**Five-axis robot for unloading injection presses**

**Who needs it and why**
- Moulders with presses of 700 to 1300 tonnes. Large parts are too heavy and hot to take out by hand.
- A top-entry robot travels on a beam over the press, reaches into the open mould, strips the part and lays it down beside the press.

**Performance**
- Payload 40 kg with gripper, its centre of mass up to 150 mm in front of the tool flange and 100 mm off its axis.
- Strokes: traverse 4000 mm, strip 1100 mm, vertical 2500 mm.
- Speeds: 3, 2.5 and 3 m/s.
- Wrist: flip 180°, roll 270°, both at 270°/s.
- The wrist works from 1.3 m below the mounting face to 0.9 m above it. Lay-down is 2.8 m to the right of the mount's centre.

**Limits**
- Top never more than 3.7 m above the mounting face (crane).
- At most 0.6 m behind the mount's centre line (walkway).
- Length 5.8 m, mass 1300 kg.

**Must fit**
- Press adapter: twelve M20, at 210, 290 and 370 mm either side of centre, in two rows 374 mm apart.
- Tool flange ISO 9409-1-80-6-M8. Vacuum, compressed air and a sensor socket near the wrist.
- Air at 6 bar. A separate floor cabinet feeds the robot.
- Truck forks up to 110 x 50 mm.

**Safety**
- Nothing drops when power fails.
- The press may close only when two independent signals show the arm raised, or beside the mould area, which ends 1.0 m from the mount's centre.

**Duty**
- Three shifts, one part a minute. Guides last five years.

**Business**
- 50 a year. Mid-priced: cost matters, uptime matters more.
- We are a machine builder with sheet-metal, welding, machining, paint and assembly shops. Outside suppliers cover castings, forgings, extrusions, mouldings, gears, heat treatment and electronics.

# The design

**What hangs on the beam**

I start from estimated masses: 220 kg for the traverse carriage with its arm, 93 for the strip carriage with its drives, 42 and 54 for the vertical arm's two stages (wrist included), and 40 of payload. So 449 kg travels along the beam and 229 kg along the arm. The worst static case has everything at the far end of both strokes. The 229 kg then sits 1.55 m from the beam's middle and, with the arm's own weight, twists the beam with about 4.3 kN m.

**Walkway and crane decide the layout**

A strip arm that slides through the carriage is simple. Its tail must still be guided at full reach, so it ends 250 mm behind the beam's middle. Drawn back 1100 mm, it stands 1.35 m behind, against 0.6 m allowed. I therefore fix the arm to the traverse carriage and run a second carriage along it. The rearmost point is then the hood, at 523 mm.

A one-piece vertical arm fails on height. Lowered, its top must stay in guides that end 1.98 m above the mount; raised by 2500 mm it stands at 4.48 m. Two stages of 1250 mm each top out at 3.29 m.

**A beam that resists twist**

Between the pedestal's head plate and the carriage at its far end lie 2.7 m of beam. A rolled 300 mm wide-flange section has a torsion constant of 1.85 million mm⁴. Even with its clamped end helping, the tool would drop by more than 50 mm. A closed box 300 x 330 mm in 5 mm plate has 4A²t/p = 148 million mm⁴, which gives 1 mrad, or 1.5 mm at the tool. Four diaphragms keep the box square.

The beam is 4900 mm long and reaches 3650 mm to the right of the pedestal's middle. The wrist gets 3.12 m out. Two fork pockets, 130 x 70 mm clear, pass through the box.

**Rollers outside, profile rails inside**

Profile rails on the beam would need two long tracks parallel within hundredths. Followers on eccentric collars can be set to the rails as they are. Twelve followers of 52 mm run on two C45 bars, 70 x 20 mm, with hardened edges. The worst one carries 4300/0.345/2 = 6.2 kN from the twist plus 1.1 kN of weight, against a catalogue rating near 29 kN.

The strip arm is two aluminium extrusions tied by end plates. They are short enough to mill in one piece, so size 25 profile rails suit them.

**One motor for two stages**

The lift motor drives a rack on the middle stage. A steel-cord AT10 belt, 32 mm wide, runs over a pulley at each end of that stage and is clamped to the strip carriage and to the inner stage, which so moves twice as far. A second motor riding on the middle stage would add mass and leads.

The price is rack force: (42 + 2 x 94) x 9.81 = 2.26 kN just to hold. The drive gives 3.2 kN rated and 6.5 kN peak, where the reducer's 210 N m is the limit. At that peak the pinion loads its bearings with 6500/cos 20° = 6.9 kN, so its reducer has taper roller bearings, rated 9 kN. The other two rack drives use the same size.

**Speed and torque, axis by axis**

All three pinions have 32 teeth of module 2. At 4500 rpm, traverse through 5:1 makes 3.0 m/s; strip could do the same, but is held to 2.5 m/s for its absorbers' sake. The lift through 10:1 makes 1.5 m/s at the rack, 3.0 at the wrist. Traverse has 4.1 kN peak for 449 kg, about 9 m/s²; strip has 2.1 kN for 229 kg, also about 9 m/s².

For the flip, the load's centre is 140 + 150 mm out and 100 mm aside, so 307 mm from the axis: 120 N m, and the barrel adds a few. The size 32 strain wave reducer is rated 137. Roll needs 39 N m and has 67. Both run 100:1, which is 270°/s at 4500 rpm. The flip motor lies up in the wrist's neck and drives by a toothed belt; the roll motor sits in the swinging barrel, in line with its reducer.

**Stopping when control is lost**

Every motor has a spring-applied brake. The lift's holds 25 x 10/0.032 = 7.8 kN at the rack, 3.5 times the load. A traverse overrun brings ½ x 449 x 3² = 2020 J to one absorber of 2500 J; a motor still pushing adds 4100 x 0.075 = 308 J. That leaves 7% for the motor's spinning rotor and for errors in the estimated masses, so the absorber's size has to be settled by weighing and with the rotor's inertia. A strip overrun at 2.5 m/s brings 716 J to two of 450 J; at the motor's top speed it would be 1030 J, too much for them, so the drive's speed limit must hold. The vertical stages have only polyurethane buffers, as longer absorbers would cost stroke.

**Leads, air and the signal to the press**

One connector under the beam takes the cabinet's lead. Cables run inside the box, rise through its top and pass three energy chains, clamped at both ends of each. The roll motor's leads pass through a hollow trunnion and coil in the wrist's cheek, which absorbs the half turn.

Two inductive switches read a row of steel cams on the beam; two more read a cam on the inner stage. They conduct only while they see steel, so a broken lead reads as unsafe. Vacuum, air and the sensor socket end on the inner stage just above the wrist.

**Making fifty a year**

No piece justifies a casting die or an injection mould. Beam and pedestal are laser-cut or folded S235, welded; the rail seats are ground after welding, which removes the distortion. Blocks and most plates are milled from 6061. The arm and both stages are 6063 extrusions, because a die is cheap beside milling hollow sections two metres long. The blue covers are vacuum-formed ABS. Motors, reducers, racks, followers, profile rails, belts, chains and absorbers are bought.

**Assembly and service**

The pedestal and beam are bolted together, then rails and rack go on. The traverse carriage is lowered and its roller bars close round the rails from the sides. The strip arm follows. The telescope is built on the bench and lowered onto the runner blocks; then come strip and lift drives, wrist, chains and covers.

Each rack drive swings about a dowel by an eccentric bush to set its backlash. The traverse drive lifts out from above. Two screws at each mast pulley tighten the belt. Spring-loaded grease sticks and automatic oilers feed rails and racks.

**Check against the brief**

- Payload: met on drive torque at rest. On the move it isn't settled: lift ramps of 15 m/s² at the wrist with the load this far out ask 40 x 24.8 x 0.307 = 305 N m of the flip, whose peak is 333, but strip's 9 m/s² in the same moment makes it 324, and the barrel comes on top; the lift's full force would give 20 m/s² and 366 N m. Limits for both ramps together have to be worked out. The load also tilts the roll reducer's bearing with 40 x 9.81 x 0.185 = 73 N m at rest, and more on a ramp; that rating is to be confirmed with the supplier. Stiffness is to be tested: I estimate 0.02 mm per newton at the lowered tool, so it will swing after a hard stop.
- Strokes: traverse and strip met, 4000 and 1100 mm with 5 mm spare at each end. The vertical one is 2500 mm from buffer to buffer with nothing spare, so any tolerance or gap there makes it a miss: the buffers must be lower, or the stages longer, by that much.
- Speeds: met, 3.0, 2.5 and 3.0 m/s and 270°/s. All but strip need the motors' top speed.
- One part a minute: met, 5.6/3 + 10/3 + 4.4/2.5 + 900/270 = 10.3 s for all moves in turn, plus ramps.
- Flip and roll angles: met, 180° and 270°. Neither axis has a hard stop, so the drives alone keep them from winding up the leads: each must get one.
- Wrist heights: met, 1.47 m below (1.3 asked) to 1.03 m above (0.9). Lay-down: met, 3.12 m (2.8).
- Height 3.29 m of 3.7, rear 0.523 m of 0.6, length 5.26 m, or 5.32 m when the traverse chain's loop stands out at the right end, of 5.8: met.
- Mass: about 1140 kg of 1300 by estimate; to be weighed.
- Adapter: met, twelve M20 at 210, 290 and 370 mm, rows 374 mm apart. Tool flange: met, six M8 on 80 mm. Forks: met, 130 x 70 mm for 110 x 50. Air: met, 6 bar on a regulator for 10. Supply: met, one connector from the cabinet.
- Power failure: met for axes at rest, by the brakes. In a fast descent it is missed: the lift's brake slows the wrist at 2 x (7800 - 2260)/(42 + 4 x 94) = 26.5 m/s², which asks 40 x 36.3 x 0.307 = 446 N m of the flip's brake, and that holds 2.5 x 100 = 250. The roll's is asked 40 x 36.3 x 0.1 = 145 N m and holds 1.3 x 100 = 130. On the way up the weight helps the lift's brake: 2 x (7800 + 2260)/(42 + 4 x 94) - 9.81 = 38.3 m/s², which asks 470 and 153 N m. Both motors need stronger brakes; their size, and whether the reducers bear such a stop (the lift's gets up to 25 x 10 = 250 N m, against 210), have to be worked out and tested. The ejector's valves work on 24 V, and a type that shuts off without current would let go of a part held by vacuum alone. This one keeps sucking as long as there is air, and its non-return valve holds the vacuum when that fails too; how long a part then stays on is to be tested. One belt carries the inner stage, though, and if it parts that stage falls: that is missed too. A second belt, strong enough alone, must run beside it; its pulleys and clamps, and how far the stages must grow for them, have to be worked out. The height cam rides on the inner stage, so the press at least loses its signal.
- Mould signal: met for the raised arm, over the top 120 mm of the stroke. Beside the mould: met, by six cams. With a seventh before them, both switches would see steel once the wrist's axis is at 1.09 m, and its shroud then still reaches in to 0.93 m. With six the signal starts at 1.39 m, where the shroud ends at 1.23 m and the wrist is clear; a wide part needs more of them left off.
- Guide life: to be tested. Five years at 360,000 cycles of 5.6 m make 10,000 km; I estimate 15,000 at full reach.
- Cost: not costed; parts and shop hours must be priced. Uptime: to be shown by an endurance run.

The weakest point is the end of the vertical stroke. The buffers take only about 0.5 m/s at the wrist, so the axis relies on the drive watching its speed there. A fault in the motion control must not disable that watch or the strip's speed limit, so both are safety functions of the drives, apart from it, and work on safety-rated encoders. Each cuts its motor and sets its brake. The brake takes some hundredths of a second to close, so the lift's ramps toward its ends must be gentler than 15 m/s²; how gentle is to be tested.

Four changes are still open, and the model below has none: stronger brakes for flip and roll, the second mast belt, hard stops for the wrist, and room before the vertical buffers. The first two keep something from falling or striking, and all four must be in before it is released.

design.py (build123d, millimetres) builds the pieces and their assembly, and ends with product, the parts list, where each made piece names the folder of its shop programs. Its other words: bodies: what moves as one, the first standing still; joins: how the copies of a body hold; joints: a tree, each at 0 in the pose drawn; holds_by: the pair that keeps a setting, or hand, or load; stops: copies that meet at the end of a range; couples: gears, screws, belts and cables; cables: drawn only; order: each copy with the way it comes from, and how far; show: about six seconds of the product at work; stands: false if it is held, hung or bolted down; mounted: what a wall, door or bench holds; slings: cloth or cord fast to two bodies; yearly: how many are made in a year; spec: the ratings, loads, sizes and flows of such a product; drives: what moves each axis; tools: tool points with their payload; tolerances: datums, sizes and fits that matter, by piece. Part 1 of 5:

FILE: design.py
"""Five-axis servo beam robot that unloads injection presses: traverse, strip, telescopic vertical arm, flip and roll."""
import math
from contextlib import contextmanager

from build123d import *


# Strokes, measured from the pose as drawn; traverse and strip work to 5 short of either end, where their shock absorbers begin
TRAVERSE, STRIP, STAGE = (-1845, 2165), (-155, 955), (-800, 450)
FLIP, ROLL = (0, 180), (-135, 135)

# The modules' own origins; x runs along the beam, y along the strip arm
BEAM = Pos(1200, 0, 1080)  # middle of its underside
CARRIAGE = Pos(1040, 0, 1507)  # middle of the traverse plate's underside
ARM = CARRIAGE * Pos(0, 0, 20)  # top of that plate
DECK = ARM * Pos(0, 600, 224)  # underside of the strip carriage, on the mast's middle plane
MIDDLE = DECK * Pos(70, 0, -775)  # foot of the middle stage
INNER = MIDDLE * Pos(-152, 0, -450)  # foot of the inner stage
WRIST = INNER * Pos(0, 0, -397)  # where the flip and roll axes cross

# Pedestal
FOOT_L, FOOT_W, FOOT_T = 820, 440, 24
POST_L, POST_W, POST_T, POST_R, POST_TOP = 720, 300, 8, 12, 1060
HEAD_L, HEAD_T = 1020, 20
VENT, SEAM_X = (45, 210), -210
PAD_L, PAD_T, PAD_X = 185, 20, 440

# Beam
BEAM_L, BEAM_W, BEAM_H, SKIN = 4900, 300, 330, 5
INSIDE = BEAM_W / 2 - SKIN
END_T, EAR_W, EAR_TOP = 25, 84, 370
POST_X = -BEAM.position.X
DIAPHRAGM_X = (POST_X - PAD_X + (PAD_L + SKIN) / 2, POST_X + PAD_X - (PAD_L + SKIN) / 2, 650, 1550)
TONGUE_L, TONGUE_GAP = 70, 1  # a diaphragm's tongues, and the root gap of their welds in the top plate
PASSAGE_W, PASSAGE_H, PASSAGE_R, PASSAGE_Z = 100, 80, 30, 255  # the leads' way through the diaphragms
FORK_X, FORK_Z, FORK_W, FORK_H, FORK_T = 365, 142, 140, 80, 5
SEAT_H, FRONT_SEAT_W, REAR_SEAT_W, WELD_LAND = 19.5, 50, 30, 6.5  # flats of 20, ground
RAIL_L, RAIL_W, RAIL_T, RAIL_Y, RAIL_PITCH, RAIL_SCREW_Y = BEAM_L, 70, 20, 115, 100, 18
RAIL_Z = BEAM_H + SEAT_H
STOP_T, STOP_W, STOP_H, STOP_Y, STOP_Z, BLOW_Z = 40, 106, 68, -52, 312, 365
STOP_LIP, STOP_PLAY = 15, 2  # the room takes up the end plate's thickness and the sawn ends of the seats
FENCE_X, FENCE_W, FENCE_H, FENCE_T = (30, 2400), 20, 40, 3  # the traverse chain's guide
CAM_X, CAM_PITCH, CAM_COUNT, CAM_T = 400, 300, 6, 10  # they begin where the wrist is 1390 from the pedestal's middle
PLUG_X, PLUG_Y = -2292, -100
FILTER_X, FILTER_Y = -1820, 90
CABLE_SLOT, CABLE_SLOT_W = (-140, 20), 96
HANGER_X, HANGER_DROP, HANGER_W = (435, 1280, 2170), 98, 40
EARTH_X, EARTH_Y = -220, (68, 43)

# Blue covers, formed from ABS sheet
CAP_T, HOOD_T, EDGE_R = 3, 4, 8
CAP_TOP, CAP_SLOPE, CAP_HALF, DRAFT = 311, 5.5, 155, 3
CAP_NOSE = [(115, 300), (181, 238), (165, 140), (120, 47), (32, -CAP_T)]
CAP_RIM = [(-74, 8), (0.5, 198)]
HOOD_TOP, HOOD_SHOULDER = 284, 200
HOOD_FRONT = [(-525, HOOD_TOP), (-507, HOOD_SHOULDER), (-468, 173), (-395, 18), (-256, -6)]
HOOD_RIM = [(-262, 4), (-210, 4), (-210, 148), (-102, 198), (-135, 272)]
ARM_CAP_RIM, SPACER_L, SPACER_D, SPACER_T = 1880, 80, 16, 4

# Racks and pinions, module 2
MODULE, PINION_TEETH, RACK = 2, 32, 24
TOOTH = math.pi * MODULE
PINION_R = MODULE * PINION_TEETH / 2
MESH = RACK - MODULE + PINION_R  # from the rack's back to the pinion's axis
X_TEETH, Y_TEETH, Z_TEETH = 680, 200, 220
HUB_D, HUB_R, HUB_Z, TEETH_Z, SHAFT_D, SHAFT_L, KEY_W = 52, 1, -32, (-76, -50), 32, 68, 10
BACKLASH, PINION_KEYWAY = 0.1, SHAFT_D / 2 + 3.3
WASHER_D, WASHER_T, WASHER_Z = 42, 6, -68.5
DRIVE_L, DRIVE_W, DRIVE_T, PILOT_D, HOST_D = 184, 124, 12, 90, 126
WELL_D, WELL_W, SET_ROOM = 130, 140, 1.5
PIVOT, ECCENTRIC_D, THROW = (-56, -52), 16, 2  # a drive swings about a dowel, by an eccentric bush at the far corner, to set the backlash
GEARBOX_D, GEARBOX_L, NOSE_L = 120, 110, 30

# Servo motors: side, length, flange, pilot, bolt circle, screw, shaft, shaft's length, key, places of the two sockets, their height
X_MOTOR = (130, 215, 12, 110, 145, 8, 24, 50, 8, (100, 190), 40)
Y_MOTOR = (100, 185, 12, 95, 115, 8, 19, 40, 6, (80, 165), 40)
Z_MOTOR = (130, 215, 12, 110, 145, 8, 24, 50, 8, (100, 190), 40)
FLIP_MOTOR = (80, 150, 8, 70, 90, 5, 19, 35, 6, (80, 112), 10)
ROLL_MOTOR = (60, 122, 7, 50, 70, 4, 14, 30, 5, (47, 57), 10)

# Cam followers: roller, its width, stud, eccentric collar, collar's length, stud's length, the wall that they sit in
BIG_ROLLER, EDGE_ROLLER, SMALL_ROLLER = (52, 24, 20, 24, 18, 40, 24), (35, 18, 16, 20, 14, 32, 18), (30, 14, 12, 15, 11, 25, 15)
PLAY = 0.05  # the eccentrics take this up and preload the rollers; they are drawn centred and just clear

# Shock absorbers: thread, body's length, stroke, rod, button, its length, lock nut, its height
X_ABSORBER, Y_ABSORBER = (45, 145, 75, 14, 35, 20, 57, 10), (25, 90, 25, 8, 22, 10, 32, 8)

# Proximity switches
SWITCH_L, SWITCH_GAP = 90, 2

# Traverse carriage
PLATE_L, PLATE_W, PLATE_T = 780, 500, 20
BAR_L, BAR_T, BAR_H, BAR_Y = 790, 60, 155, RAIL_Y + RAIL_W + 1
RAIL_TOP = BEAM.position.Z + RAIL_Z + RAIL_T - CARRIAGE.position.Z
FACE_ROLLER_X, EDGE_ROLLER_X, ARCH_X, ARCH_TOP, ROLLER_NOTCH = 315, 245, (280, 170), -46, 68
GUARD_H, GUARD_T, WIPER_T, WIPER_IN = 60, 3, 5, 29
STRIKER_X, STRIKER_L, STRIKER_W, STRIKER_H = 248, 100, 66, 92
X_PINION = (0, MESH - RAIL_Y)  # the rack lies against the front rail's ground edge

# Strip arm
ARM_Y, ARM_IN, ARM_OUT, LEDGE, BAND_IN, BAND_OUT, BAND_TOP = (-250, 1900), 235, 390, 183, 338, 358, 260
RIB, RIB_H, FLOOR_T, TOP_T = (240, 260), 6, 10, 12
SKIM, GUIDE_PAD, GUIDE_SEAT, SHOULDER_H = 1, (280, 314), LEDGE + 1, 4  # the extrusions' stock for milling, and the guide rail's seat
ARM_OUTLINE = [(ARM_IN, -SKIM), (ARM_OUT, -SKIM), (ARM_OUT, 174), (ARM_OUT - 2, 176), (ARM_OUT, 178), (ARM_OUT, 180), (BAND_OUT, BAND_TOP), (BAND_IN + 2, BAND_TOP), (BAND_IN, BAND_TOP - 2), (BAND_IN, LEDGE),
               (GUIDE_PAD[1], LEDGE), (GUIDE_PAD[1], GUIDE_SEAT + SHOULDER_H), (GUIDE_PAD[0], GUIDE_SEAT + SHOULDER_H), (GUIDE_PAD[0], LEDGE),
               (RIB[1], LEDGE), (RIB[1], LEDGE + RIB_H + SKIM), (RIB[0], LEDGE + RIB_H + SKIM), (RIB[0], LEDGE), (ARM_IN, LEDGE)]
ARM_HOLLOWS = [[(255, FLOOR_T), (370, FLOOR_T), (370, 24), (385, 24), (385, 159), (370, 159), (370, LEDGE - TOP_T), (255, LEDGE - TOP_T), (255, 159), (240, 159), (240, 24), (255, 24)],
               [(343, 186), (383, 186), (357, 250), (343, 250)]]
FRAME_T = 15
ARM_SLOT_W, ARM_SLOT_FLOAT = 10.03, 1  # a profile's front dowel stands in a slot, which leaves it so much room each way
GUIDE_X, GUIDE_Y, GUIDE_L, GUIDE_W, GUIDE_PITCH, RUNNER_Y = 300, 1012, 1600, 23, 60, (-150, 175)
BLOCK_W, BLOCK_L, BLOCK_H, BLOCK_X, BLOCK_Y, BLOCK_BLOW = 56, 58, 76, 306, (200, 1820), 56
TRAY_Y, TRAY_OUT, TRAY_Z, TRAY_T = (150, 1700), 502, 103, 2

# Strip carriage
DECK_HALF, DECK_Y, DECK_T, DECK_STEP = 328, (-200, 300), 30, (275, 220)
UPRIGHT_X, UPRIGHT_Y, UPRIGHT_Z = (160, 190), (-125, 165), (-290, 230)
OPENING_X, OPENING_Y, OPENING_R = (-140, 105, 203), (-118, 135), 6.5
GUSSET_T, GUSSET_X, GUSSET_END, HORN_X = 20, (-150, 230), -62, (119, 155)
Y_PINION, Z_PINION = (MESH - RIB[1], 195), (67, 110)
BOX = DECK * Pos(-232, -45, DECK_T)
BOX_W, BOX_L, BOX_H, BOX_T, BOARD_W, BOARD_L, BOARD_T, STANDOFF = 115, 140, 55, 2, 90, 100, 1.6, 12
BOARD_HOLE, GLAND_PITCH, TERMINAL_ROW = 3.2, 26, -35
EJECTOR = DECK * Pos(-5, -175, DECK_T)
MAST_GUIDE_X, MAST_GUIDE_TOP, MAST_GUIDE_T, MAST_GUIDE_FLANGE, GUIDE_FOOT_T = (-135, -65), 520, 3, 21, 6

# Telescope
STAGE_HALF, STAGE_WALL, BOSS = 60, 5, 18
MIDDLE_HALF, MIDDLE_L, INNER_HALF, INNER_L, LID_T, LID_LIP = 45, 1840, 50, 1850, 15, 2
TRACK_W, TRACK_T, TRACK_L, TRACK_Y, TRACK_Z, TRACK_PITCH, TRACK_SUNK = 36, 10, 1838, 42, 920, 100, 2
RACK_RIB, RACK_RIB_H = (Z_PINION[0] - MESH, 32), 12
ROLLER_L, ROLLER_T, ROLLER_H, ROLLER_Y, TAB, TAB_END, EDGE_ALONG = 80, 34, 58, TRACK_Y + TRACK_W + 1, (-32, -14), 67, 49
TRACK_FROM_MOUNT = 37
BUFFER_D, BUFFER_H, BUFFER_AT = 25, 35, (-66, 12.5)
CARRIER_T, CARRIER_Z, CARRIER_SCREW_Y = 12, (35, 565), 50
UP_CAM_W, UP_CAM_Z = 20, (230, 410)  # the switches see it over the top 120 of the arm's stroke
PULLEY_X, PULLEY_Y, PULLEY_Z, PULLEY_W, WINDOW = -6, -15, 70, 38, (46, 135)
AXLE_D, AXLE_SCREW = 20, 46
CLAMP_W, CLAMP_L, CLAMP_T, JAW_T, CLAMP_Z, INNER_CLAMP_Z = 50, 160, 33.3, 8, -85, 1580
LUG_X, LUG_T, LUG_Z, LEAD_IN_Z = -18, 30, 1630, 1515

# Toothed belts: pitch, teeth of a pulley, teeth of the belt, width, back and land from the pitch line, half a tooth
MAST_BELT = (10, 40, 380, 32, 1.07, 0.93, [(2.5, 2.5), (3.67, 0)])  # AT10
FLIP_BELT = (5, 44, 120, 15, 1.17, 0.57, [(0.6, 1.95), (1.4, 1.1), (1.8, 0)])

# Energy chains: pitch, height, width, links in the fixed run, links in the moving run, side of the moving end's plate (1 outside the loop)
X_CHAIN = (91, 84, 100, 14, 15, -1)
Y_CHAIN = (45, 50, 95, 3, 12, -1)
Z_CHAIN = (34, 35, 60, 24, 16, 1)
BEND_JOINTS, CHAIN_T, GRIP_T = 7, 1.5, 2
CLINCH_HOLE = 6.4  # for a self-clinching nut M5
X_CHAIN_AT = (136, 62)
Y_CHAIN_AT = (-447, 945)

# Wrist, about the crossing of its axes
CHEEK_R, NECK, NECK_Z, CHEEK_TOP, ADAPTER_T = 78, 62, 85, 382, 15
DRIVE_CHEEK, SUPPORT_CHEEK, BELT_FLOOR, MOTOR_SEAT, LEAD_FLOOR = (-141, -81), (71, 103), -106, -96, 87
MOTOR_Z = (FLIP_BELT[2] - FLIP_BELT[1]) * FLIP_BELT[0] / 2
BRIDGE_Z, COVER_T, COVER_TOP, BELT_X = (100, 118), 3, 345, -128
BARREL_HALF, BARREL_FRONT, BARREL_REAR, BARREL_WALL, BARREL_FLOOR, BARREL_LID = 58, -94, 36, 13, -42, 8
CUP_D, CUP_L, CUP_FLANGE = 94, 48, 6
FLANGE_D, FLANGE_T, RECESS = 100, 19, 2  # ISO 9409-1-80-6-M8
TRUNNION_D, TRUNNION_FIT, TRUNNION_BORE = 25, 28, 20
BEARING_SEAT = 46.98  # N7 for an outer ring of 47
BEARING_FLOAT, WAVE_T, WAVE_PRESS = 2.2, 0.6, 0.3  # the wave washer behind the wrist bearing: working height, sheet, and how much higher it is drawn
BELT_SET, NUT_PLATE_T = 2.5, 5  # the flip motor slides so far each way
LOOP_D, LOOP_R, LOOP_PITCH, LOOP_X, PLUG_FLOOR = 124, 44, 6.5, (91, 98.5), 81  # the roll motor's leads coil in the support cheek
LEAD_CLAMP_Z, LEAD_X, LEAD_Y, LEAD_PLUGS, LEAD_PLUG_L = 175, 92, 12, (16, 10), 70
SHROUD_X, SHROUD_HALF, SHROUD_Z = -19, 133, (87, 369)

# Strain wave reducers: flange, its thickness, bolt circle, screw, body, its depth, output's face, output, its bolt circle, length, bore, shaft, input, its bolt circle and screw
FLIP_GEAR = (147, 11, 132, 5, 115, 32.5, 25, 97, 72, 65.5, 36, 44, 54, 45, 4)
ROLL_GEAR = (115, 9, 102, 4, 90, 27.5, 21, 76, 60, 55.5, 29, 35, 42, 35.5, 3)

# Metric screws: pitch, clearance hole, head and counterbore of the socket cap
PITCH = {3: 0.5, 4: 0.7, 5: 0.8, 6: 1, 8: 1.25, 10: 1.5, 12: 1.75, 16: 2, 20: 2.5}
CLEAR = {3: 3.4, 4: 4.5, 5: 5.5, 6: 6.6, 8: 9, 10: 11, 12: 13.5, 16: 17.5, 20: 22}
HEAD = {3: 5.5, 4: 7, 5: 8.5, 6: 10, 8: 13, 10: 16, 12: 18, 16: 24, 20: 30}
COUNTERBORE = {3: 6, 4: 8, 5: 10, 6: 11, 8: 15, 10: 18}
LEAD_IN, EDGE_BREAK = 0.5, 0.5
COVER_WASHERS = {5: (5.3, 15, 1), 6: (6.4, 18, 1.6)}  # ISO 7093
THICK_WASHER = (8.4, 23, 4)  # DIN 6340
EARTH_WASHER = (5.3, 10, 0.6)  # DIN 6798, drawn without its teeth
KEY_PROUD = {10: 3, 8: 3, 6: 2.5, 5: 2}  # DIN 6885

UP, DOWN = (Align.CENTER, Align.CENTER, Align.MIN), (Align.CENTER, Align.CENTER, Align.MAX)
WAYS = {"+X": (1, 0, 0), "-X": (-1, 0, 0), "+Y": (0, 1, 0), "-Y": (0, -1, 0), "+Z": (0, 0, 1), "-Z": (0, 0, -1)}
CUT = Mode.SUBTRACT


# ---------------------------------------------------------------- places and features

def spot(point, out, across=None):
    """A place whose z axis points out of a face."""
    return Location(Plane(point, x_dir=WAYS.get(across), z_dir=WAYS.get(out, out)))


def on(face, level, points, across=None):
    """Places on a face at that level; each point gives the other two coordinates, in the order x, y, z."""
    k = "XYZ".index(face[1])
    return [spot((*p[:k], level, *p[k:]), face, across or ("+Y" if k == 0 else "+X")) for p in points]


def grid(first, second):
    return [(a, b) for a in first for b in second]


def pair(half, middle=0):
    return (middle - half, middle + half)


def row(pitch, count, middle=0):
    return [middle + pitch * (k - (count - 1) / 2) for k in range(count)]


def ring(d, count, start=0):
    return [(d / 2 * math.cos(a), d / 2 * math.sin(a)) for a in (math.radians(start + 360 * k / count) for k in range(count))]


def at(frames, spots):
    """The same places on each of the frames."""
    return [f * s for f in (frames if isinstance(frames, list) else [frames]) for s in spots]


def seen(frame, spots):
    """Places of the whole robot in a module's own coordinates."""
    return at(frame.inverse(), spots)


def under(spots, depth):
    return [s * Pos(0, 0, -depth) for s in spots]


def behind(spots, depth):
    """The same holes where they come out of a wall of that depth."""
    return [s * Pos(0, 0, -depth) * Rot(180, 0, 0) for s in spots]


def rect(first, second, r=0):
    return [(first[i], second[j], r) for i, j in ((0, 0), (1, 0), (1, 1), (0, 1))]


def box(x, y, z, mode=Mode.ADD):
    with Locations((min(x), min(y), min(z))):
        Box(abs(x[1] - x[0]), abs(y[1] - y[0]), abs(z[1] - z[0]), align=Align.MIN, mode=mode)


def disc(d, z, mode=Mode.ADD):
    with Locations((0, 0, min(z))):
        Cylinder(d / 2, abs(z[1] - z[0]), align=UP, mode=mode)


def figure(corners):
    """A flat outline; a corner's third number is its radius."""
    with BuildSketch() as sketch:
        Polygon(*[c[:2] for c in corners], align=None)
        for u, v, r in [c for c in corners if len(c) > 2 and c[2]]:
            fillet(sketch.vertices().sort_by_distance((u, v, 0))[0], r)
    return sketch.sketch


def stadium(width, start, end):
    with BuildSketch() as sketch:
        with Locations(((start[0] + end[0]) / 2, (start[1] + end[1]) / 2)):
            SlotCenterToCenter(math.dist(start, end), width, rotation=math.degrees(math.atan2(end[1] - start[1], end[0] - start[0])))
    return sketch.sketch


def slab(axis, span, outline, mode=Mode.ADD):
    """Extrudes an outline, drawn in the other two coordinates, over a span of the axis."""
    plane = {"X": Plane.YZ.offset(min(span)), "Y": Plane.XZ.offset(-min(span)), "Z": Plane.XY.offset(min(span))}[axis]
    extrude(plane * (figure(outline) if isinstance(outline, list) else outline), amount=abs(span[1] - span[0]), dir=WAYS["+" + axis], mode=mode)


def turned(profile):
    """Revolves corners, given as diameter and height, about z."""
    revolve(Plane.XZ * figure([(d / 2, *rest) for d, *rest in profile]), Axis.Z)


def beside(path, gap):
    """The line that runs at a gap to the left of a path."""
    ways = [(Vector(b) - Vector(a)).normalized() for a, b in zip(path, path[1:])]
    sides = [Vector(-w.Y, w.X) for w in ways]
    shifts = [(a + b) / (1 + a.dot(b)) for a, b in zip(sides[:1] + sides, sides + sides[-1:])]
    return [(p[0] + gap * s.X, p[1] + gap * s.Y) for p, s in zip(path, shifts)]


def folded(axis, span, path, t, r):
    """Sheet of thickness t, bent with the inside radius r along its middle line."""
    lefts = [(b[0] - a[0]) * (c[1] - b[1]) > (b[1] - a[1]) * (c[0] - b[0]) for a, b, c in zip(path, path[1:], path[2:])]
    left, right = ([(*p, radius) for p, radius in zip(beside(path, side * t / 2), [0, *(r if turn == (side > 0) else r + t for turn in lefts), 0])] for side in (1, -1))
    slab(axis, span, left + right[::-1])


def hole(spots, d, depth, thread=0, pitch=0, sink=0, kind="drill"):
    """Holes into a face: drilled, flat-bottomed or to a fit; tapped to the depth thread; countersunk to the diameter sink."""
    with Locations(spots):
        Cylinder((d - pitch) / 2, depth, align=DOWN, mode=CUT)
        if thread:
            Cylinder(d / 2, thread, align=DOWN, mode=CUT)
        if sink:
            Cone(d / 2, sink / 2, (sink - d) / 2, align=DOWN, mode=CUT)


def tap(spots, m, thread):
    hole(spots, m, thread + 3 * PITCH[m], thread, PITCH[m])


def tap_through(spots, m, wall, pitch=0):
    hole(spots, m, wall, wall, pitch or PITCH[m])


def clear(spots, m, wall):
    hole(spots, CLEAR[m], wall)


def counterbore(spots, m, wall, broken=False):
    hole(spots, CLEAR[m], wall, sink=COUNTERBORE[m] + 2 * EDGE_BREAK if broken else 0)
    hole(spots, COUNTERBORE[m], m + 1, kind="flat")


def countersink(spots, m, wall):
    hole(spots, CLEAR[m], wall, sink=2.24 * m)


def seat(spots, d, depth):
    """A bore to a fit, H7 unless its size says otherwise, with its lead-in."""
    hole(spots, d, depth, sink=d + 2 * LEAD_IN, kind="fit")


def outermost(body, *ways):
    return [body.faces().sort_by(Axis((0, 0, 0), WAYS[way]))[-1] for way in ways]


def flange_tips(body, axis):
    """The two narrow faces in which a channel's flanges end; they look along the axis."""
    return body.faces().filter_by(axis).sort_by(SortBy.AREA)[:2]


def mouth(body, axis, *levels):
    """The edges that the last cut left in the faces at those levels."""
    return [edge for level in levels for edge in body.edges(Select.LAST).filter_by_position(axis, level - 0.01, level + 0.01)]


def bevel(edges):
    chamfer(list(dict.fromkeys(edges)), EDGE_BREAK)


def break_edges(faces):
    """Chamfers the outlines and openings of flat faces, where a hand meets them."""
    bevel(edge for face in faces for edge in face.edges())


def faceted(facets, inside, inset):
    """The body within flat facets, each through three points, with round edges; inset gives the inside of a shell."""
    with BuildPart() as body:
        with Locations(inside):
            Box(1200, 1200, 1200)
        for a, b, c in [map(Vector, f) for f in facets]:
            out = (b - a).cross(c - a).normalized()
            split(bisect_by=Plane(a, z_dir=out if out.dot(Vector(inside) - a) < 0 else -out).offset(-EDGE_R), keep=Keep.BOTTOM)
        offset(amount=EDGE_R - inset, kind=Kind.ARC)
    return body.part


def ruled(axis, line):
    """The facets that run along an axis through a line drawn in the other two coordinates."""
    k = "XYZ".index(axis)
    return [[(*a[:k], 0, *a[k:]), (*a[:k], 1, *a[k:]), (*b[:k], 0, *b[k:])] for a, b in zip(line, line[1:])]


def both_sides(axis, facets):
    return facets + [[tuple(-v if "XYZ"[k] == axis else v for k, v in enumerate(p)) for p in f] for f in facets]


def slope(degrees):
    return math.tan(math.radians(degrees))


def chain_rise(chain):
    """From the middle of a chain's fixed run to that of its moving run."""
    return chain[0] / slope(90 / BEND_JOINTS)


def chain_ends(chain, half):
    """The screw places in a chain's fixed and moving end plates."""
    pitch, height, _, fixed, moving, side = chain
    floor = CHAIN_T - height / 2
    return on("+Z", floor, grid([-pitch / 2], pair(half))), on("-Z" if side > 0 else "+Z", chain_rise(chain) - side * floor, grid([(fixed - moving - 0.5) * pitch], pair(half)))


def rack_holes(teeth):
    return on("+Z", RACK, [(k * TOOTH, 9) for k in range(10, teeth, 20)])


def rack_pins(teeth):
    """Each length of rack has one dowel, which takes its thrust."""
    return on("+Z", RACK, [(k * TOOTH, 9) for k in range(100, teeth, 160)])


def rack_place(drive, along, lead, bed):
    """A rack on the level of the place bed, in mesh with a drive's pinion, which stands lead teeth from the rack's start."""
    return drive * Rot(0, 0, along) * Pos(-(lead + 0.5) * TOOTH, -MESH, (drive.inverse() * bed).position.Z)


# ---------------------------------------------------------------- places that several pieces share

TURN = Rot(0, 0, 180)
FOOT_BOLTS = on("+Z", FOOT_T, grid((-370, -290, -210, 210, 290, 370), pair(187)))
PADS = [Pos(x, 0, SKIN) for x in pair(PAD_X, POST_X)]
PAD_BOLTS, PAD_DOWEL = on("-Z", 0, grid(pair(30), pair(115))), on("-Z", 0, [(0, 0)])
HEAD_BOLTS, HEAD_DOWELS = (under(at(BEAM, at(PADS, s)), -SKIN - HEAD_T) for s in (PAD_BOLTS, PAD_DOWEL))
REAR_RAIL = Pos(0, RAIL_Y, RAIL_Z)
FRONT_RAIL = TURN * REAR_RAIL
RAIL_HOLES, RAIL_DOWELS = on("+Z", RAIL_T, grid(row(RAIL_PITCH, 49), [RAIL_SCREW_Y])), on("+Z", RAIL_T, grid(row(9 * RAIL_PITCH, 6), [RAIL_SCREW_Y]))
ENDS = [Pos(BEAM_L / 2, 0, 0), TURN * Pos(BEAM_L / 2, 0, 0)]
STOPS = [Pos(0, STOP_Y, STOP_Z) * end for end in ENDS]
STOP_HOLES = on("-X", -END_T - STOP_LIP, grid(pair(30), [48]))
BRACKET_T = 5
BRACKET_HOLES = on("+X", BRACKET_T, grid(pair(40), [270]))
CAP_ROOF = Pos(0, 0, CAP_TOP) * Rot(0, CAP_SLOPE, 0)
CAP_TOP_HOLES, CAP_LOW_HOLES = at(CAP_ROOF, on("+Z", 0, grid([55], pair(40)))), on("-Z", -CAP_T, grid([-40], pair(60)))
ZONE_CAMS = [Pos(CAM_X + (k + 0.5) * CAM_PITCH, 0, BEAM_H + FENCE_H) for k in range(CAM_COUNT)]
CAM_HOLES = on("+Z", CAM_T, grid(pair(100), [0]))
HANGERS, HANGER_HOLES = [Pos(x, -BEAM_W / 2, 0) for x in HANGER_X], on("-Z", -BRACKET_T, grid(pair(10), [60]))
BEAM_EARTHS = on("+Z", BEAM_H, grid([EARTH_X], EARTH_Y))
PLUG, PLUG_HOLES = Pos(PLUG_X, PLUG_Y, 0), on("-Z", -6, grid(pair(62), pair(18)))
FILTER, FILTER_HOLES = Pos(FILTER_X, FILTER_Y, 0), on("-Z", -4, grid(pair(45), [0]))

X_DRIVE = CARRIAGE * Pos(*X_PINION, 0)
Y_DRIVE = DECK * Pos(*Y_PINION, DECK_T + DRIVE_T) * Rot(0, 0, 90)
Z_DRIVE = DECK * spot((UPRIGHT_X[1] + DRIVE_T, *Z_PINION), "+X", "+Y")
X_RACK = rack_place(X_DRIVE, 0, 314, BEAM * Pos(0, 0, RAIL_Z))
Y_RACK = rack_place(Y_DRIVE, 180, 163, ARM * Pos(0, 0, LEDGE + RIB_H))
Z_RACK = rack_place(Z_DRIVE, -90, 133, MIDDLE * Pos(MIDDLE_HALF + RACK_RIB_H, 0, 0))
DRIVE_HOLES, GEARBOX_HOLES = on("+Z", 0, grid(pair(76), pair(48))), on("-Z", -DRIVE_T, ring(108, 4, 45))
DRIVE_PIVOT = on("+Z", 0, [PIVOT])
ECCENTRIC = Location(Plane(DRIVE_HOLES[-1].position, DRIVE_HOLES[-1].position - DRIVE_PIVOT[0].position, WAYS["+Z"]))

X_CHAIN_PLACE = BEAM * Pos(*X_CHAIN_AT, BEAM_H + X_CHAIN[1] / 2)
Y_CHAIN_PLACE = ARM * Pos(*Y_CHAIN_AT, TRAY_Z + TRAY_T + Y_CHAIN[1] / 2) * Rot(0, 0, 90)
Z_CHAIN_PLACE = INNER * spot((LUG_X, STAGE_HALF + LUG_T + Z_CHAIN[1] / 2 + chain_rise(Z_CHAIN), LUG_Z + (Z_CHAIN[4] - Z_CHAIN[3]) * Z_CHAIN[0]), "-Y", "+Z")
CHAIN_SCREWS = {X_CHAIN: 30, Y_CHAIN: 25, Z_CHAIN: 10}
(X_FIXED, X_MOVING), (Y_FIXED, Y_MOVING), (Z_FIXED, Z_MOVING) = (
    [at(place, end) for end in chain_ends(chain, CHAIN_SCREWS[chain])] for place, chain in ((X_CHAIN_PLACE, X_CHAIN), (Y_CHAIN_PLACE, Y_CHAIN), (Z_CHAIN_PLACE, Z_CHAIN)))

BARS = [Pos(0, BAR_Y, 0), TURN * Pos(0, BAR_Y, 0)]
BAR_SCREWS, BAR_DOWELS = on("+Z", 0, grid(pair(355), pair(15, BAR_T / 2)) + grid(row(130, 4), [BAR_T / 2])), on("+Z", 0, grid(pair(115), [BAR_T / 2]))
FACE_ROLLERS = on("-Y", 0, grid(pair(FACE_ROLLER_X), pair((RAIL_T + BIG_ROLLER[0]) / 2 + PLAY, RAIL_TOP - RAIL_T / 2)))
EDGE_ROLLERS = on("+Z", RAIL_TOP - (RAIL_T + BIG_ROLLER[1]) / 2 - 1, grid(pair(EDGE_ROLLER_X), [BIG_ROLLER[0] / 2 + PLAY - 1]))
GUARD_HOLES = on("+Y", BAR_T + GUARD_T, grid(row(245, 4), [-36]))
APRON_HOLES = on("+Y", BAR_T + GUARD_T, grid(pair(378), (-140, -75)))
WIPERS = [Pos(x, 0, 0) for x in (BAR_L / 2, -BAR_L / 2 - WIPER_T)]
WIPER_HOLES = on("+X", WIPER_T, grid([22], (-120, -45)))
WIPER_SCREWS = at(WIPERS[0], WIPER_HOLES) + behind(at(WIPERS[1], WIPER_HOLES), WIPER_T)
STRIKERS = [Pos(0, STOP_Y, 0) * turn * Pos(STRIKER_X, 0, 0) for turn in (Pos(), TURN)]
STRIKER_HOLES, STRIKER_DOWELS = on("+Z", 0, grid(pair(36), pair(20))), on("+Z", 0, grid(pair(14), [0]))
STRIKER_BORE = on("+X", STRIKER_L / 2, [(0, BEAM.position.Z + BLOW_Z - CARRIAGE.position.Z)])
GREASERS, ZONE_SWITCHES, X_OILER = on("+Z", PLATE_T, grid([0], pair(172))), on("+Z", PLATE_T, grid((125, 165), [0])), on("+Z", PLATE_T, [(130, -93)])
CARRIAGE_EARTHS = on("+Z", PLATE_T, [(-130, 60)]) + on("+Z", PLATE_T, [(-150, 125)], "-X")

ARM_SCREWS = {s: on("+Z", FLOOR_T, grid((s * 272, s * 318), (-220, -120, 120))) for s in (-1, 1)}
ARM_DOWELS = {s: on("-Z", 0, grid([s * 295], (-170, 200))) for s in (-1, 1)}
FRAME_POINTS = {s: grid((s * 245, s * 380), (14, 169)) for s in (-1, 1)}
FRAMES = [TURN * Pos(0, -ARM_Y[0], 0), Pos(0, ARM_Y[1], 0)]
FRAME_HOLES = on("+Y", FRAME_T, FRAME_POINTS[-1] + FRAME_POINTS[1])
SPACER_HOLES = on("+Y", FRAME_T, grid(pair(200), (50, 150)))
HOOD_HOLES = {s: on("+Z", BAND_TOP + HOOD_T, grid([s * 349], (-235, -165))) for s in (-1, 1)}
HOOD_SOLE = spot((0, *HOOD_FRONT[-1]), (0, HOOD_FRONT[-1][1] - HOOD_FRONT[-2][1], HOOD_FRONT[-2][0] - HOOD_FRONT[-1][0]), "+X")
HOOD_LOW_HOLES = at(HOOD_SOLE, on("+Z", 0, grid(pair(160), [60])))
GUIDES = {s: Pos(s * GUIDE_X, GUIDE_Y, GUIDE_SEAT) * Rot(0, 0, 90) for s in (-1, 1)}
GUIDE_HOLES = on("+Z", 22, grid(row(GUIDE_PITCH, 27), [0]))
RUNNERS = [Pos(x, y, -40) * Rot(0, 0, 90) for x, y in grid(pair(GUIDE_X), RUNNER_Y)]
RUNNER_HOLES = on("+Z", 40, grid(pair(17.5), pair(17.5)))
BLOCKS = {s: [Pos(s * BLOCK_X, BLOCK_Y[0], LEDGE), Pos(s * BLOCK_X, BLOCK_Y[1], LEDGE) * TURN] for s in (-1, 1)}
BLOCK_HOLES, BLOCK_DOWEL = on("+Z", BLOCK_H, grid(pair(20), pair(18, -BLOCK_L / 2))), on("-Z", 0, [(0, -BLOCK_L / 2)])
BLOCK_BORE = on("+Y", 0, [(0, BLOCK_BLOW)])
TRAY_HOLES = on("-X", -ARM_OUT - TRAY_T, grid(row(450, 4, sum(TRAY_Y) / 2), [TRAY_Z + 48]))
X_BRACKET_HOLES = on("+Z", LEDGE + BRACKET_T, grid([300], pair(30, X_CHAIN_AT[1])))
Y_BRACKET_Y = seen(DECK, Y_MOVING)[0].position.Y
Y_BRACKET_HOLES = on("-X", -DECK_HALF - BRACKET_T, grid(pair(30, Y_BRACKET_Y), [DECK_T / 2]))

GUSSETS = [Pos(0, UPRIGHT_Y[0] - GUSSET_T, 0), Pos(0, UPRIGHT_Y[1], 0)]
GUSSET_FEET, GUSSET_PIN = on("+Z", 0, grid((-125, -20, 85, 216), [GUSSET_T / 2])), on("+Z", 0, [(35, GUSSET_T / 2)])
GUSSET_HOLES, GUSSET_DOWELS = (on("+Y", GUSSET_T, grid([sum(UPRIGHT_X) / 2], heights)) for heights in ((-261, -155, -50, 88, 201), (-205, 135)))
GUSSET_SCREWS, UPRIGHT_DOWELS = (behind(at(GUSSETS[0], spots), GUSSET_T) + at(GUSSETS[1], spots) for spots in (GUSSET_HOLES, GUSSET_DOWELS))
Y_OILER, Z_OILER = on("+Z", DECK_T, [(-239, 62)]), on("+Z", UPRIGHT_Z[1], [(sum(UPRIGHT_X) / 2, -35)])
OIL_Y, OIL_Z = 55, 200
DECK_EARTHS = on("+Z", DECK_T, [(-164, 58)], "-Y") + on("+Z", DECK_T, [(-190, 85)])
UP_CAM = Pos(BOSS / 2 - INNER_HALF, -STAGE_HALF, sum(UP_CAM_Z) / 2)
UP_CAM_HOLES = on("-Y", -UP_CAM_W, grid([0], pair(60)))
UP_SWITCHES = on("-Y", 0, grid([seen(DECK, [INNER * UP_CAM])[0].position.X], (-38, -62)))
BOX_HOLES, BOX_LID_HOLES = on("+Z", BOX_T, grid([0], pair(56))), on("+Z", BOX_T, grid(pair(69), pair(45)))
BOARD_POINTS, GLANDS = grid(pair(40), pair(45)), on("-Y", -BOX_L / 2, grid(row(GLAND_PITCH, 3), [STANDOFF + 5]))
EJECTOR_HOLES = on("+Z", 6, grid(pair(67), [0]))
MAST_GUIDE_Y = seen(DECK, Z_FIXED)[0].position.Y + CHAIN_T
MAST_GUIDE_HOLES = on("+Z", DECK_T + GUIDE_FOOT_T, grid(pair(22, sum(MAST_GUIDE_X) / 2), [MAST_GUIDE_Y + 14]))


def roller_blocks(x, z):
    """The places of four roller blocks on a plate, by hand; their tabs point outward, past the plate's ends."""
    low, high = z[0] + ROLLER_H / 2, z[1] - ROLLER_H / 2
    over = Rot(180, 0, 0)
    return {1: [Pos(x, ROLLER_Y, high), Pos(x, -ROLLER_Y, low) * over], -1: [Pos(x, ROLLER_Y, low), Pos(x, -ROLLER_Y, high) * over]}


UPRIGHT_BLOCKS, CARRIER_BLOCKS = roller_blocks(UPRIGHT_X[0], UPRIGHT_Z), roller_blocks(-MIDDLE_HALF - CARRIER_T, CARRIER_Z)
ROLLER_HOLES, ROLLER_DOWELS = (on("+X", 0, grid([y], pair(20))) for y in (10, 25))
ROLLER_FACES = on("-Y", 0, grid(pair((TRACK_T + SMALL_ROLLER[0]) / 2 + PLAY, -TRACK_FROM_MOUNT - TRACK_T / 2), [0]))
ROLLER_EDGE = {hand: on("-X", TAB[0], [(EDGE_ROLLER[0] / 2 + PLAY - 1, hand * EDGE_ALONG)]) for hand in (-1, 1)}
ROLLER_BUFFER = {hand: on("+Z" if hand > 0 else "-Z", hand * ROLLER_H / 2, [BUFFER_AT]) for hand in (-1, 1)}
TRACKS = {half: [Pos(half - TRACK_SUNK, TRACK_Y, TRACK_Z), Pos(half - TRACK_SUNK, -TRACK_Y, TRACK_Z) * Rot(180, 0, 0)] for half in (MIDDLE_HALF, INNER_HALF)}
TRACK_HOLES = on("+X", TRACK_T, grid([BOSS / 2], row(TRACK_PITCH, 18)))
CORNERS = {half: grid(pair(half - (BOSS + TRACK_SUNK) / 2), pair(STAGE_HALF - BOSS / 2)) for half in (MIDDLE_HALF, INNER_HALF)}
CARRIER_HOLES = on("-X", -MIDDLE_HALF - CARRIER_T, grid(pair(CARRIER_SCREW_Y), row(150, 4, sum(CARRIER_Z) / 2)))
PULLEYS = [MIDDLE * spot((PULLEY_X, PULLEY_Y, z), "+Y", "+Z") for z in (PULLEY_Z, MIDDLE_L - PULLEY_Z)]
AXLE_POINTS = grid([PULLEY_X], pair(AXLE_SCREW))
CLAMPS = [DECK * Pos(UPRIGHT_X[0], PULLEY_Y, CLAMP_Z) * TURN, INNER * Pos(INNER_HALF, PULLEY_Y, INNER_CLAMP_Z)]
CLAMP_HOLES = on("-X", 0, grid(pair(20.5), row(40, 4)))
TOOL_SOCKET, TOOL_COUPLINGS = on("-X", -INNER_HALF, [(0, 180)]), on("-X", -INNER_HALF, grid(pair(16), [130]))

FLIP_SEAT = WRIST * spot((DRIVE_CHEEK[1], 0, 0), "+X", "+Z")
ROLL_SEAT = WRIST * spot((0, BARREL_FRONT - CUP_FLANGE, 0), "-Y", "+X")
FLIP_MOTOR_SEAT = WRIST * spot((MOTOR_SEAT, 0, MOTOR_Z), "+X", "+Z")
ROLL_MOTOR_SEAT = ROLL_SEAT * spot((0, 0, -CUP_L), "-Z", "+X")
CHEEK_TOPS = {cheek: on("+Z", CHEEK_TOP, grid([sum(cheek) / 2], pair(42))) for cheek in (DRIVE_CHEEK, SUPPORT_CHEEK)}
COVER_POINTS = grid(pair(56), (100, 215, 330)) + ring(138, 4, 45)[2:]
BRIDGE_POINTS = grid(pair(22), [sum(BRIDGE_Z) / 2])
LID_POINTS = grid((-70, BARREL_REAR), pair(BARREL_HALF - BARREL_WALL / 2)) + [(BARREL_REAR + BARREL_HALF - BARREL_WALL / 2, 0)]
LID_DOWELS = grid([-17], pair(BARREL_HALF - BARREL_WALL / 2))
NUT_PLATE = WRIST * spot((BELT_FLOOR, 0, MOTOR_Z), "-X", "+Z")
LEAD_CLAMP_POINTS = grid(pair(27), [LEAD_CLAMP_Z])
WRIST_EARTH = on("+X", PLUG_FLOOR, [(0, 225)], "+Z")
SHROUDS = [Pos(SHROUD_X, 0, 0), Pos(SHROUD_X, 0, 0) * TURN]
SHROUD_HOLES = on("+Y", NECK + CAP_T, grid(pair(100), (130, 360)))


def gear_holes(gear):
    """A strain wave reducer's screw places: on its flange, its output and its input."""
    return on("+Z", gear[1], ring(gear[2], 12)), on("+Z", gear[6], ring(gear[8], 12)), on("-Z", gear[6] + 1 - gear[9], ring(gear[13], 6, 30))


def motor_holes(motor):
    return on("+Z", motor[2], ring(motor[4], 4, 45))


# ---------------------------------------------------------------- pedestal

def make_foot_plate():
    with BuildPart() as plate:
        slab("Z", (0, FOOT_T), rect(pair(FOOT_L / 2), pair(FOOT_W / 2), 20))
        break_edges(outermost(plate, "+Z", "-Z"))
        hole(FOOT_BOLTS, CLEAR[20], FOOT_T, sink=CLEAR[20] + 2 * EDGE_BREAK)  # M20, into the adapter on the press's platen
    return plate.part


def make_pedestal_half():
    x, y = (POST_L - POST_T) / 2, (POST_W - POST_T) / 2
    with BuildPart() as half:
        folded("Z", (FOOT_T, POST_TOP), [(SEAM_X, -y), (x, -y), (x, y), (-SEAM_X, y)], POST_T, POST_R)
        hole(on("-Y", -POST_W / 2, [VENT]), 20, POST_T)
    return half.part


def make_head_plate():
    with BuildPart() as plate:
        slab("Z", (POST_TOP, POST_TOP + HEAD_T), rect(pair(HEAD_L / 2), pair(BEAM_W / 2), 10))
        break_edges(outermost(plate, "+Z", "-Z"))
        clear(HEAD_BOLTS, 16, HEAD_T)
        seat(behind(HEAD_DOWELS, HEAD_T), 12, HEAD_T)
    return plate.part


# ---------------------------------------------------------------- beam

def make_beam_bottom():
    with BuildPart() as plate:
        box(pair(BEAM_L / 2), pair(INSIDE + 2), (0, SKIN))  # the sides stand on its edges, with room for the seam
        slab("Z", (0, SKIN), rect(pair(50, PLUG_X), pair(20, PLUG_Y), 6), CUT)
        break_edges(outermost(plate, "-Z"))
        clear(under(at(PADS, PAD_BOLTS), -SKIN), 16, SKIN)
        clear(under(at(PADS, PAD_DOWEL), -SKIN), 12, SKIN)
        hole([FILTER * Pos(0, 0, SKIN)], 16, SKIN)
        tap_through(under(at(PLUG, PLUG_HOLES), 6) + under(at(FILTER, FILTER_HOLES), 4), 5, SKIN)
        tap_through(under(at(HANGERS, HANGER_HOLES), BRACKET_T) + under(at(ENDS, CAP_LOW_HOLES), CAP_T), 5, SKIN)
    return plate.part


def make_beam_side():
    with BuildPart() as plate:
        box(pair(BEAM_L / 2), (0, SKIN), (SKIN, RAIL_Z - WELD_LAND))
        for x in pair(FORK_X):
            slab("Y", (0, SKIN), rect(pair(FORK_W / 2 - FORK_T, x), pair(FORK_H / 2 - FORK_T, FORK_Z), FORK_T), CUT)
        break_edges(outermost(plate, "-Y"))
    return plate.part


def make_beam_top():
    with BuildPart() as plate:
        box(pair(BEAM_L / 2 - END_T), pair(INSIDE), (BEAM_H - SKIN, BEAM_H))
        bevel(plate.edges().filter_by(Axis.Y).group_by(Axis.Z)[-1])
        slab("Z", (BEAM_H - SKIN, BEAM_H), rect(CABLE_SLOT, pair(CABLE_SLOT_W / 2, X_CHAIN_AT[1]), 15), CUT)
        for x, side in grid(DIAPHRAGM_X, (-1, 1)):
            slab("Z", (BEAM_H - SKIN, BEAM_H), stadium(SKIN + 2 * TONGUE_GAP, (x, side * (INSIDE - TONGUE_L)), (x, side * BEAM_W / 2)), CUT)
        tap_through(under(seen(BEAM, X_FIXED), CHAIN_T) + BEAM_EARTHS, 5, SKIN)
    return plate.part


def make_diaphragm():
    """It keeps the box square under the carriage's twist. Its two tongues stand in notches of the top plate and are welded from above."""
    with BuildPart() as plate:
        box(pair(SKIN / 2), pair(INSIDE), (SKIN, BEAM_H))
        box(pair(SKIN / 2), pair(INSIDE - TONGUE_L), (BEAM_H - SKIN, BEAM_H), CUT)
        slab("X", pair(SKIN / 2), rect(pair(PASSAGE_W / 2, X_CHAIN_AT[1]), pair(PASSAGE_H / 2, PASSAGE_Z), PASSAGE_R), CUT)
    return plate.part


def make_end_plate():
    ear = pair(EAR_W / 2, STOP_Y)
    with BuildPart() as plate:
        slab("X", (-END_T, 0), [(-INSIDE, SKIN), (INSIDE, SKIN), (INSIDE, BEAM_H), (ear[1], BEAM_H), (ear[1], EAR_TOP, 4), (ear[0], EAR_TOP, 4), (ear[0], BEAM_H), (-INSIDE, BEAM_H)])
        break_edges(outermost(plate, "+X", "-X"))
        tap_through(under(seen(ENDS[0], at(STOPS[0], STOP_HOLES)), STOP_LIP), 8, END_T)
        tap_through(under(BRACKET_HOLES, BRACKET_T), 6, END_T)
    return plate.part


def make_fork_pocket():
    with BuildPart() as tube:
        slab("Y", pair(INSIDE), rect(pair(FORK_W / 2), pair(FORK_H / 2), 2 * FORK_T))
        slab("Y", pair(INSIDE), rect(pair(FORK_W / 2 - FORK_T), pair(FORK_H / 2 - FORK_T), FORK_T), CUT)
    return tube.part


def make_beam_pad():
    """It is welded to both sides and to a diaphragm, which so take the bolts' pull."""
    with BuildPart() as pad:
        box(pair(PAD_L / 2), pair(INSIDE), (0, PAD_T))
        tap_through(PAD_BOLTS, 16, PAD_T)
        seat(PAD_DOWEL, 12, PAD_T)
    return pad.part


# The welded beam is straightened, and both seats are then ground in one set-up, since no mill here takes 4900
def make_front_seat():
    with BuildPart() as bar:
        box(pair(BEAM_L / 2), (-INSIDE, FRONT_SEAT_W - INSIDE), (BEAM_H, RAIL_Z))
        tap_through(under(at(FRONT_RAIL, RAIL_HOLES), RAIL_T), 10, SEAT_H)
        seat(under(at(FRONT_RAIL, RAIL_DOWELS), RAIL_T), 10, SEAT_H)
        tap_through(under(seen(BEAM, at(X_RACK, rack_holes(X_TEETH))), RACK), 6, SEAT_H)
        seat(under(seen(BEAM, at(X_RACK, rack_pins(X_TEETH))), RACK), 6, SEAT_H)
    return bar.part


def make_rear_seat():
    with BuildPart() as bar:
        box(pair(BEAM_L / 2), (INSIDE - REAR_SEAT_W, INSIDE), (BEAM_H, RAIL_Z))
        tap_through(under(at(REAR_RAIL, RAIL_HOLES), RAIL_T), 10, SEAT_H)
        seat(under(at(REAR_RAIL, RAIL_DOWELS), RAIL_T), 10, SEAT_H)
    return bar.part


def make_traverse_rail():
    with BuildPart() as rail:
        box(pair(RAIL_L / 2), (0, RAIL_W), (0, RAIL_T))
        break_edges(outermost(rail, "+X", "-X"))
        countersink(RAIL_HOLES, 10, RAIL_T)
        seat(RAIL_DOWELS, 10, RAIL_T)
    return rail.part


def make_end_stop():
    """It straddles the end plate's ear. Its lip is screwed to the ear and a blow presses it there; the body hangs clear of the beam's end."""
    face, across = -END_T - STOP_LIP, pair(STOP_W / 2)
    with BuildPart() as stop:
        slab("X", (face, STOP_T), [(across[0], 0), (across[1], 0), (across[1], STOP_H, 12), (across[0], STOP_H, 12)])
        box((face, STOP_PLAY), across, (0, RAIL_Z + 1.5 - STOP_Z), CUT)
        box((-END_T, STOP_PLAY), across, (0, EAR_TOP + 0.5 - STOP_Z), CUT)
        clear(STOP_HOLES, 8, STOP_LIP)
        tap(on("-Y", across[0], [(16, BLOW_Z - STOP_Z)]) + on("+Y", across[1], [(16, BLOW_Z - STOP_Z)]), 8, 10)
    return stop.part


def make_chain_guide():
    """The traverse chain's lower run lies between this tube and the rear seat."""
    t = FENCE_T
    with BuildPart() as tube:
        slab("X", FENCE_X, rect(pair(FENCE_W / 2), (BEAM_H, BEAM_H + FENCE_H), 2 * t))
        slab("X", FENCE_X, rect(pair(FENCE_W / 2 - t), (BEAM_H + t, BEAM_H + FENCE_H - t), t), CUT)
        tap_through(under(at(ZONE_CAMS, CAM_HOLES), CAM_T), 5, t)
    return tube.part


def make_zone_cam():
    """A row of them marks where the arm is clear of the press; for a wider mould, the first ones are left off."""
    with BuildPart() as bar:
        box(pair(CAM_PITCH / 2 - 0.5), pair(FENCE_W / 2), (0, CAM_T))
        countersink(CAM_HOLES, 5, CAM_T)
    return bar.part


def make_lead_hanger():
    t = BRACKET_T
    with BuildPart() as hook:
        folded("X", pair(HANGER_W / 2), [(82, -t / 2), (t / 2, -t / 2), (t / 2, t / 2 - HANGER_DROP), (55, t / 2 - HANGER_DROP)], t, t)
        clear(HANGER_HOLES, 5, t)
    return hook.part


def make_cap_bracket():
    t = BRACKET_T
    roof = [(x, CAP_TOP - x * slope(CAP_SLOPE) - (CAP_T + t / 2) / math.cos(math.radians(CAP_SLOPE))) for x in (t / 2, 70)]
    with BuildPart() as bracket:
        folded("Y", pair(55), [(t / 2, 255), *roof], t, t)
        clear(BRACKET_HOLES, 6, t)
        tap_through(under(CAP_TOP_HOLES, CAP_T), 5, t)
    return bracket.part

def beam_cap_body(inset):
    side = lambda x, z: (x, CAP_HALF - x * slope(DRAFT), z)
    brow, chin = (CAP_NOSE[1][0], 112, CAP_NOSE[1][1]), (CAP_NOSE[3][0], 112, CAP_NOSE[3][1])
    flanks = [[side(0, 0), side(0, 1), side(1, 0)], [side(55, 305), side(107, 139), brow], [side(107, 139), side(*CAP_NOSE[4]), chin]]
    outline = [(0, CAP_TOP), (CAP_NOSE[0][0], CAP_TOP - CAP_NOSE[0][0] * slope(CAP_SLOPE)), *CAP_NOSE[1:], (-160, -CAP_T), (-160, 0)]
    return faceted(ruled("Y", outline) + both_sides("Y", flanks), (0, 0, 150), inset)


def make_beam_cap():
    with BuildPart() as cap:
        add(beam_cap_body(0))
        add(beam_cap_body(CAP_T), mode=CUT)
        slab("Y", pair(200), [(CAP_RIM[0][0], -50), *CAP_RIM, (CAP_RIM[-1][0], 400), (-200, 400), (-200, -50)], CUT)
        clear(CAP_TOP_HOLES + CAP_LOW_HOLES, 5, CAP_T)
    return cap.part


# ---------------------------------------------------------------- pieces of the three rack drives

def drive_flange(top):
    """What drive plate and well share: the pivot's seat, the eccentric's slot, and wide holes for the other three screws."""
    ends = [tuple((ECCENTRIC * Pos(u, 0, 0)).position)[:2] for u in pair(THROW + 0.5)]
    seat(under(DRIVE_PIVOT, -top), 8, DRIVE_T)
    slab("Z", (top - DRIVE_T, top), stadium(ECCENTRIC_D, *ends), CUT)
    hole(under(DRIVE_HOLES[:-1], -top), 8 + 2 * SET_ROOM, DRIVE_T)


def make_drive_plate():
    with BuildPart() as plate:
        slab("Z", (-DRIVE_T, 0), rect(pair(DRIVE_L / 2), pair(DRIVE_W / 2), 10))
        seat([Pos()], PILOT_D, DRIVE_T)
        clear(GEARBOX_HOLES, 8, DRIVE_T)
        drive_flange(0)
    return plate.part


def make_drive_well():
    """It hangs the traverse drive through the carriage plate, to be set and taken out from above."""
    top = PLATE_T + DRIVE_T
    with BuildPart() as well:
        slab("Z", (PLATE_T, top), rect(pair(DRIVE_L / 2), pair(WELL_W / 2), 10))
        disc(WELL_D, (-DRIVE_T, PLATE_T))
        hole([Pos(0, 0, top)], GEARBOX_D + 1, top, kind="flat")
        seat([Pos()], PILOT_D, DRIVE_T)
        clear(GEARBOX_HOLES, 8, DRIVE_T)
        drive_flange(top)
    return well.part


def pinion_outline():
    base, root, tip = PINION_R * math.cos(math.radians(20)), PINION_R - 1.25 * MODULE, PINION_R + MODULE
    involute = lambda r: math.tan(math.acos(min(1, base / r))) - math.acos(min(1, base / r))
    half = lambda r: (TOOTH / 2 - BACKLASH) / (2 * PINION_R) + involute(PINION_R) - involute(r)
    edges = []
    for k in range(PINION_TEETH):
        point = lambda r, side, tooth=k: Vector(r, 0).rotate(Axis.Z, 360 * (tooth + 0.5) / PINION_TEETH + side * math.degrees(half(r)))
        for side in (-1, 1):
            edges += [Edge.make_line(point(root, side), point(base, side)), Edge.make_three_point_arc(*(point(r, side) for r in (base, PINION_R, tip)))]
        edges += [Edge.make_three_point_arc(*(point(tip, side) for side in (-1, 0, 1))), Edge.make_line(point(root, 1), point(root, -1, k + 1))]
    return Face(Wire(edges))


def make_pinion():
    with BuildPart() as pinion:
        slab("Z", TEETH_Z, pinion_outline())
        turned([(0, TEETH_Z[0]), (HUB_D + 6, TEETH_Z[0]), (HUB_D + 6, TEETH_Z[1]), (HUB_D, TEETH_Z[1], HUB_R), (HUB_D, HUB_Z - LEAD_IN), (HUB_D - 2 * LEAD_IN, HUB_Z), (0, HUB_Z)])
        seat([Pos(0, 0, HUB_Z)], SHAFT_D, HUB_Z - TEETH_Z[0])
        disc(WASHER_D + 2, (TEETH_Z[0], WASHER_Z), CUT)
        box((0, PINION_KEYWAY), pair(KEY_W / 2), (TEETH_Z[0], HUB_Z), CUT)  # keyway DIN 6885, 10 x 8
    return pinion.part


def make_end_washer():
    with BuildPart() as washer:
        turned([(0, 0), (WASHER_D, 0), (WASHER_D, WASHER_T - LEAD_IN), (WASHER_D - 2 * LEAD_IN, WASHER_T), (0, WASHER_T)])
        countersink([Pos(0, 0, WASHER_T)], 8, WASHER_T)
    return washer.part
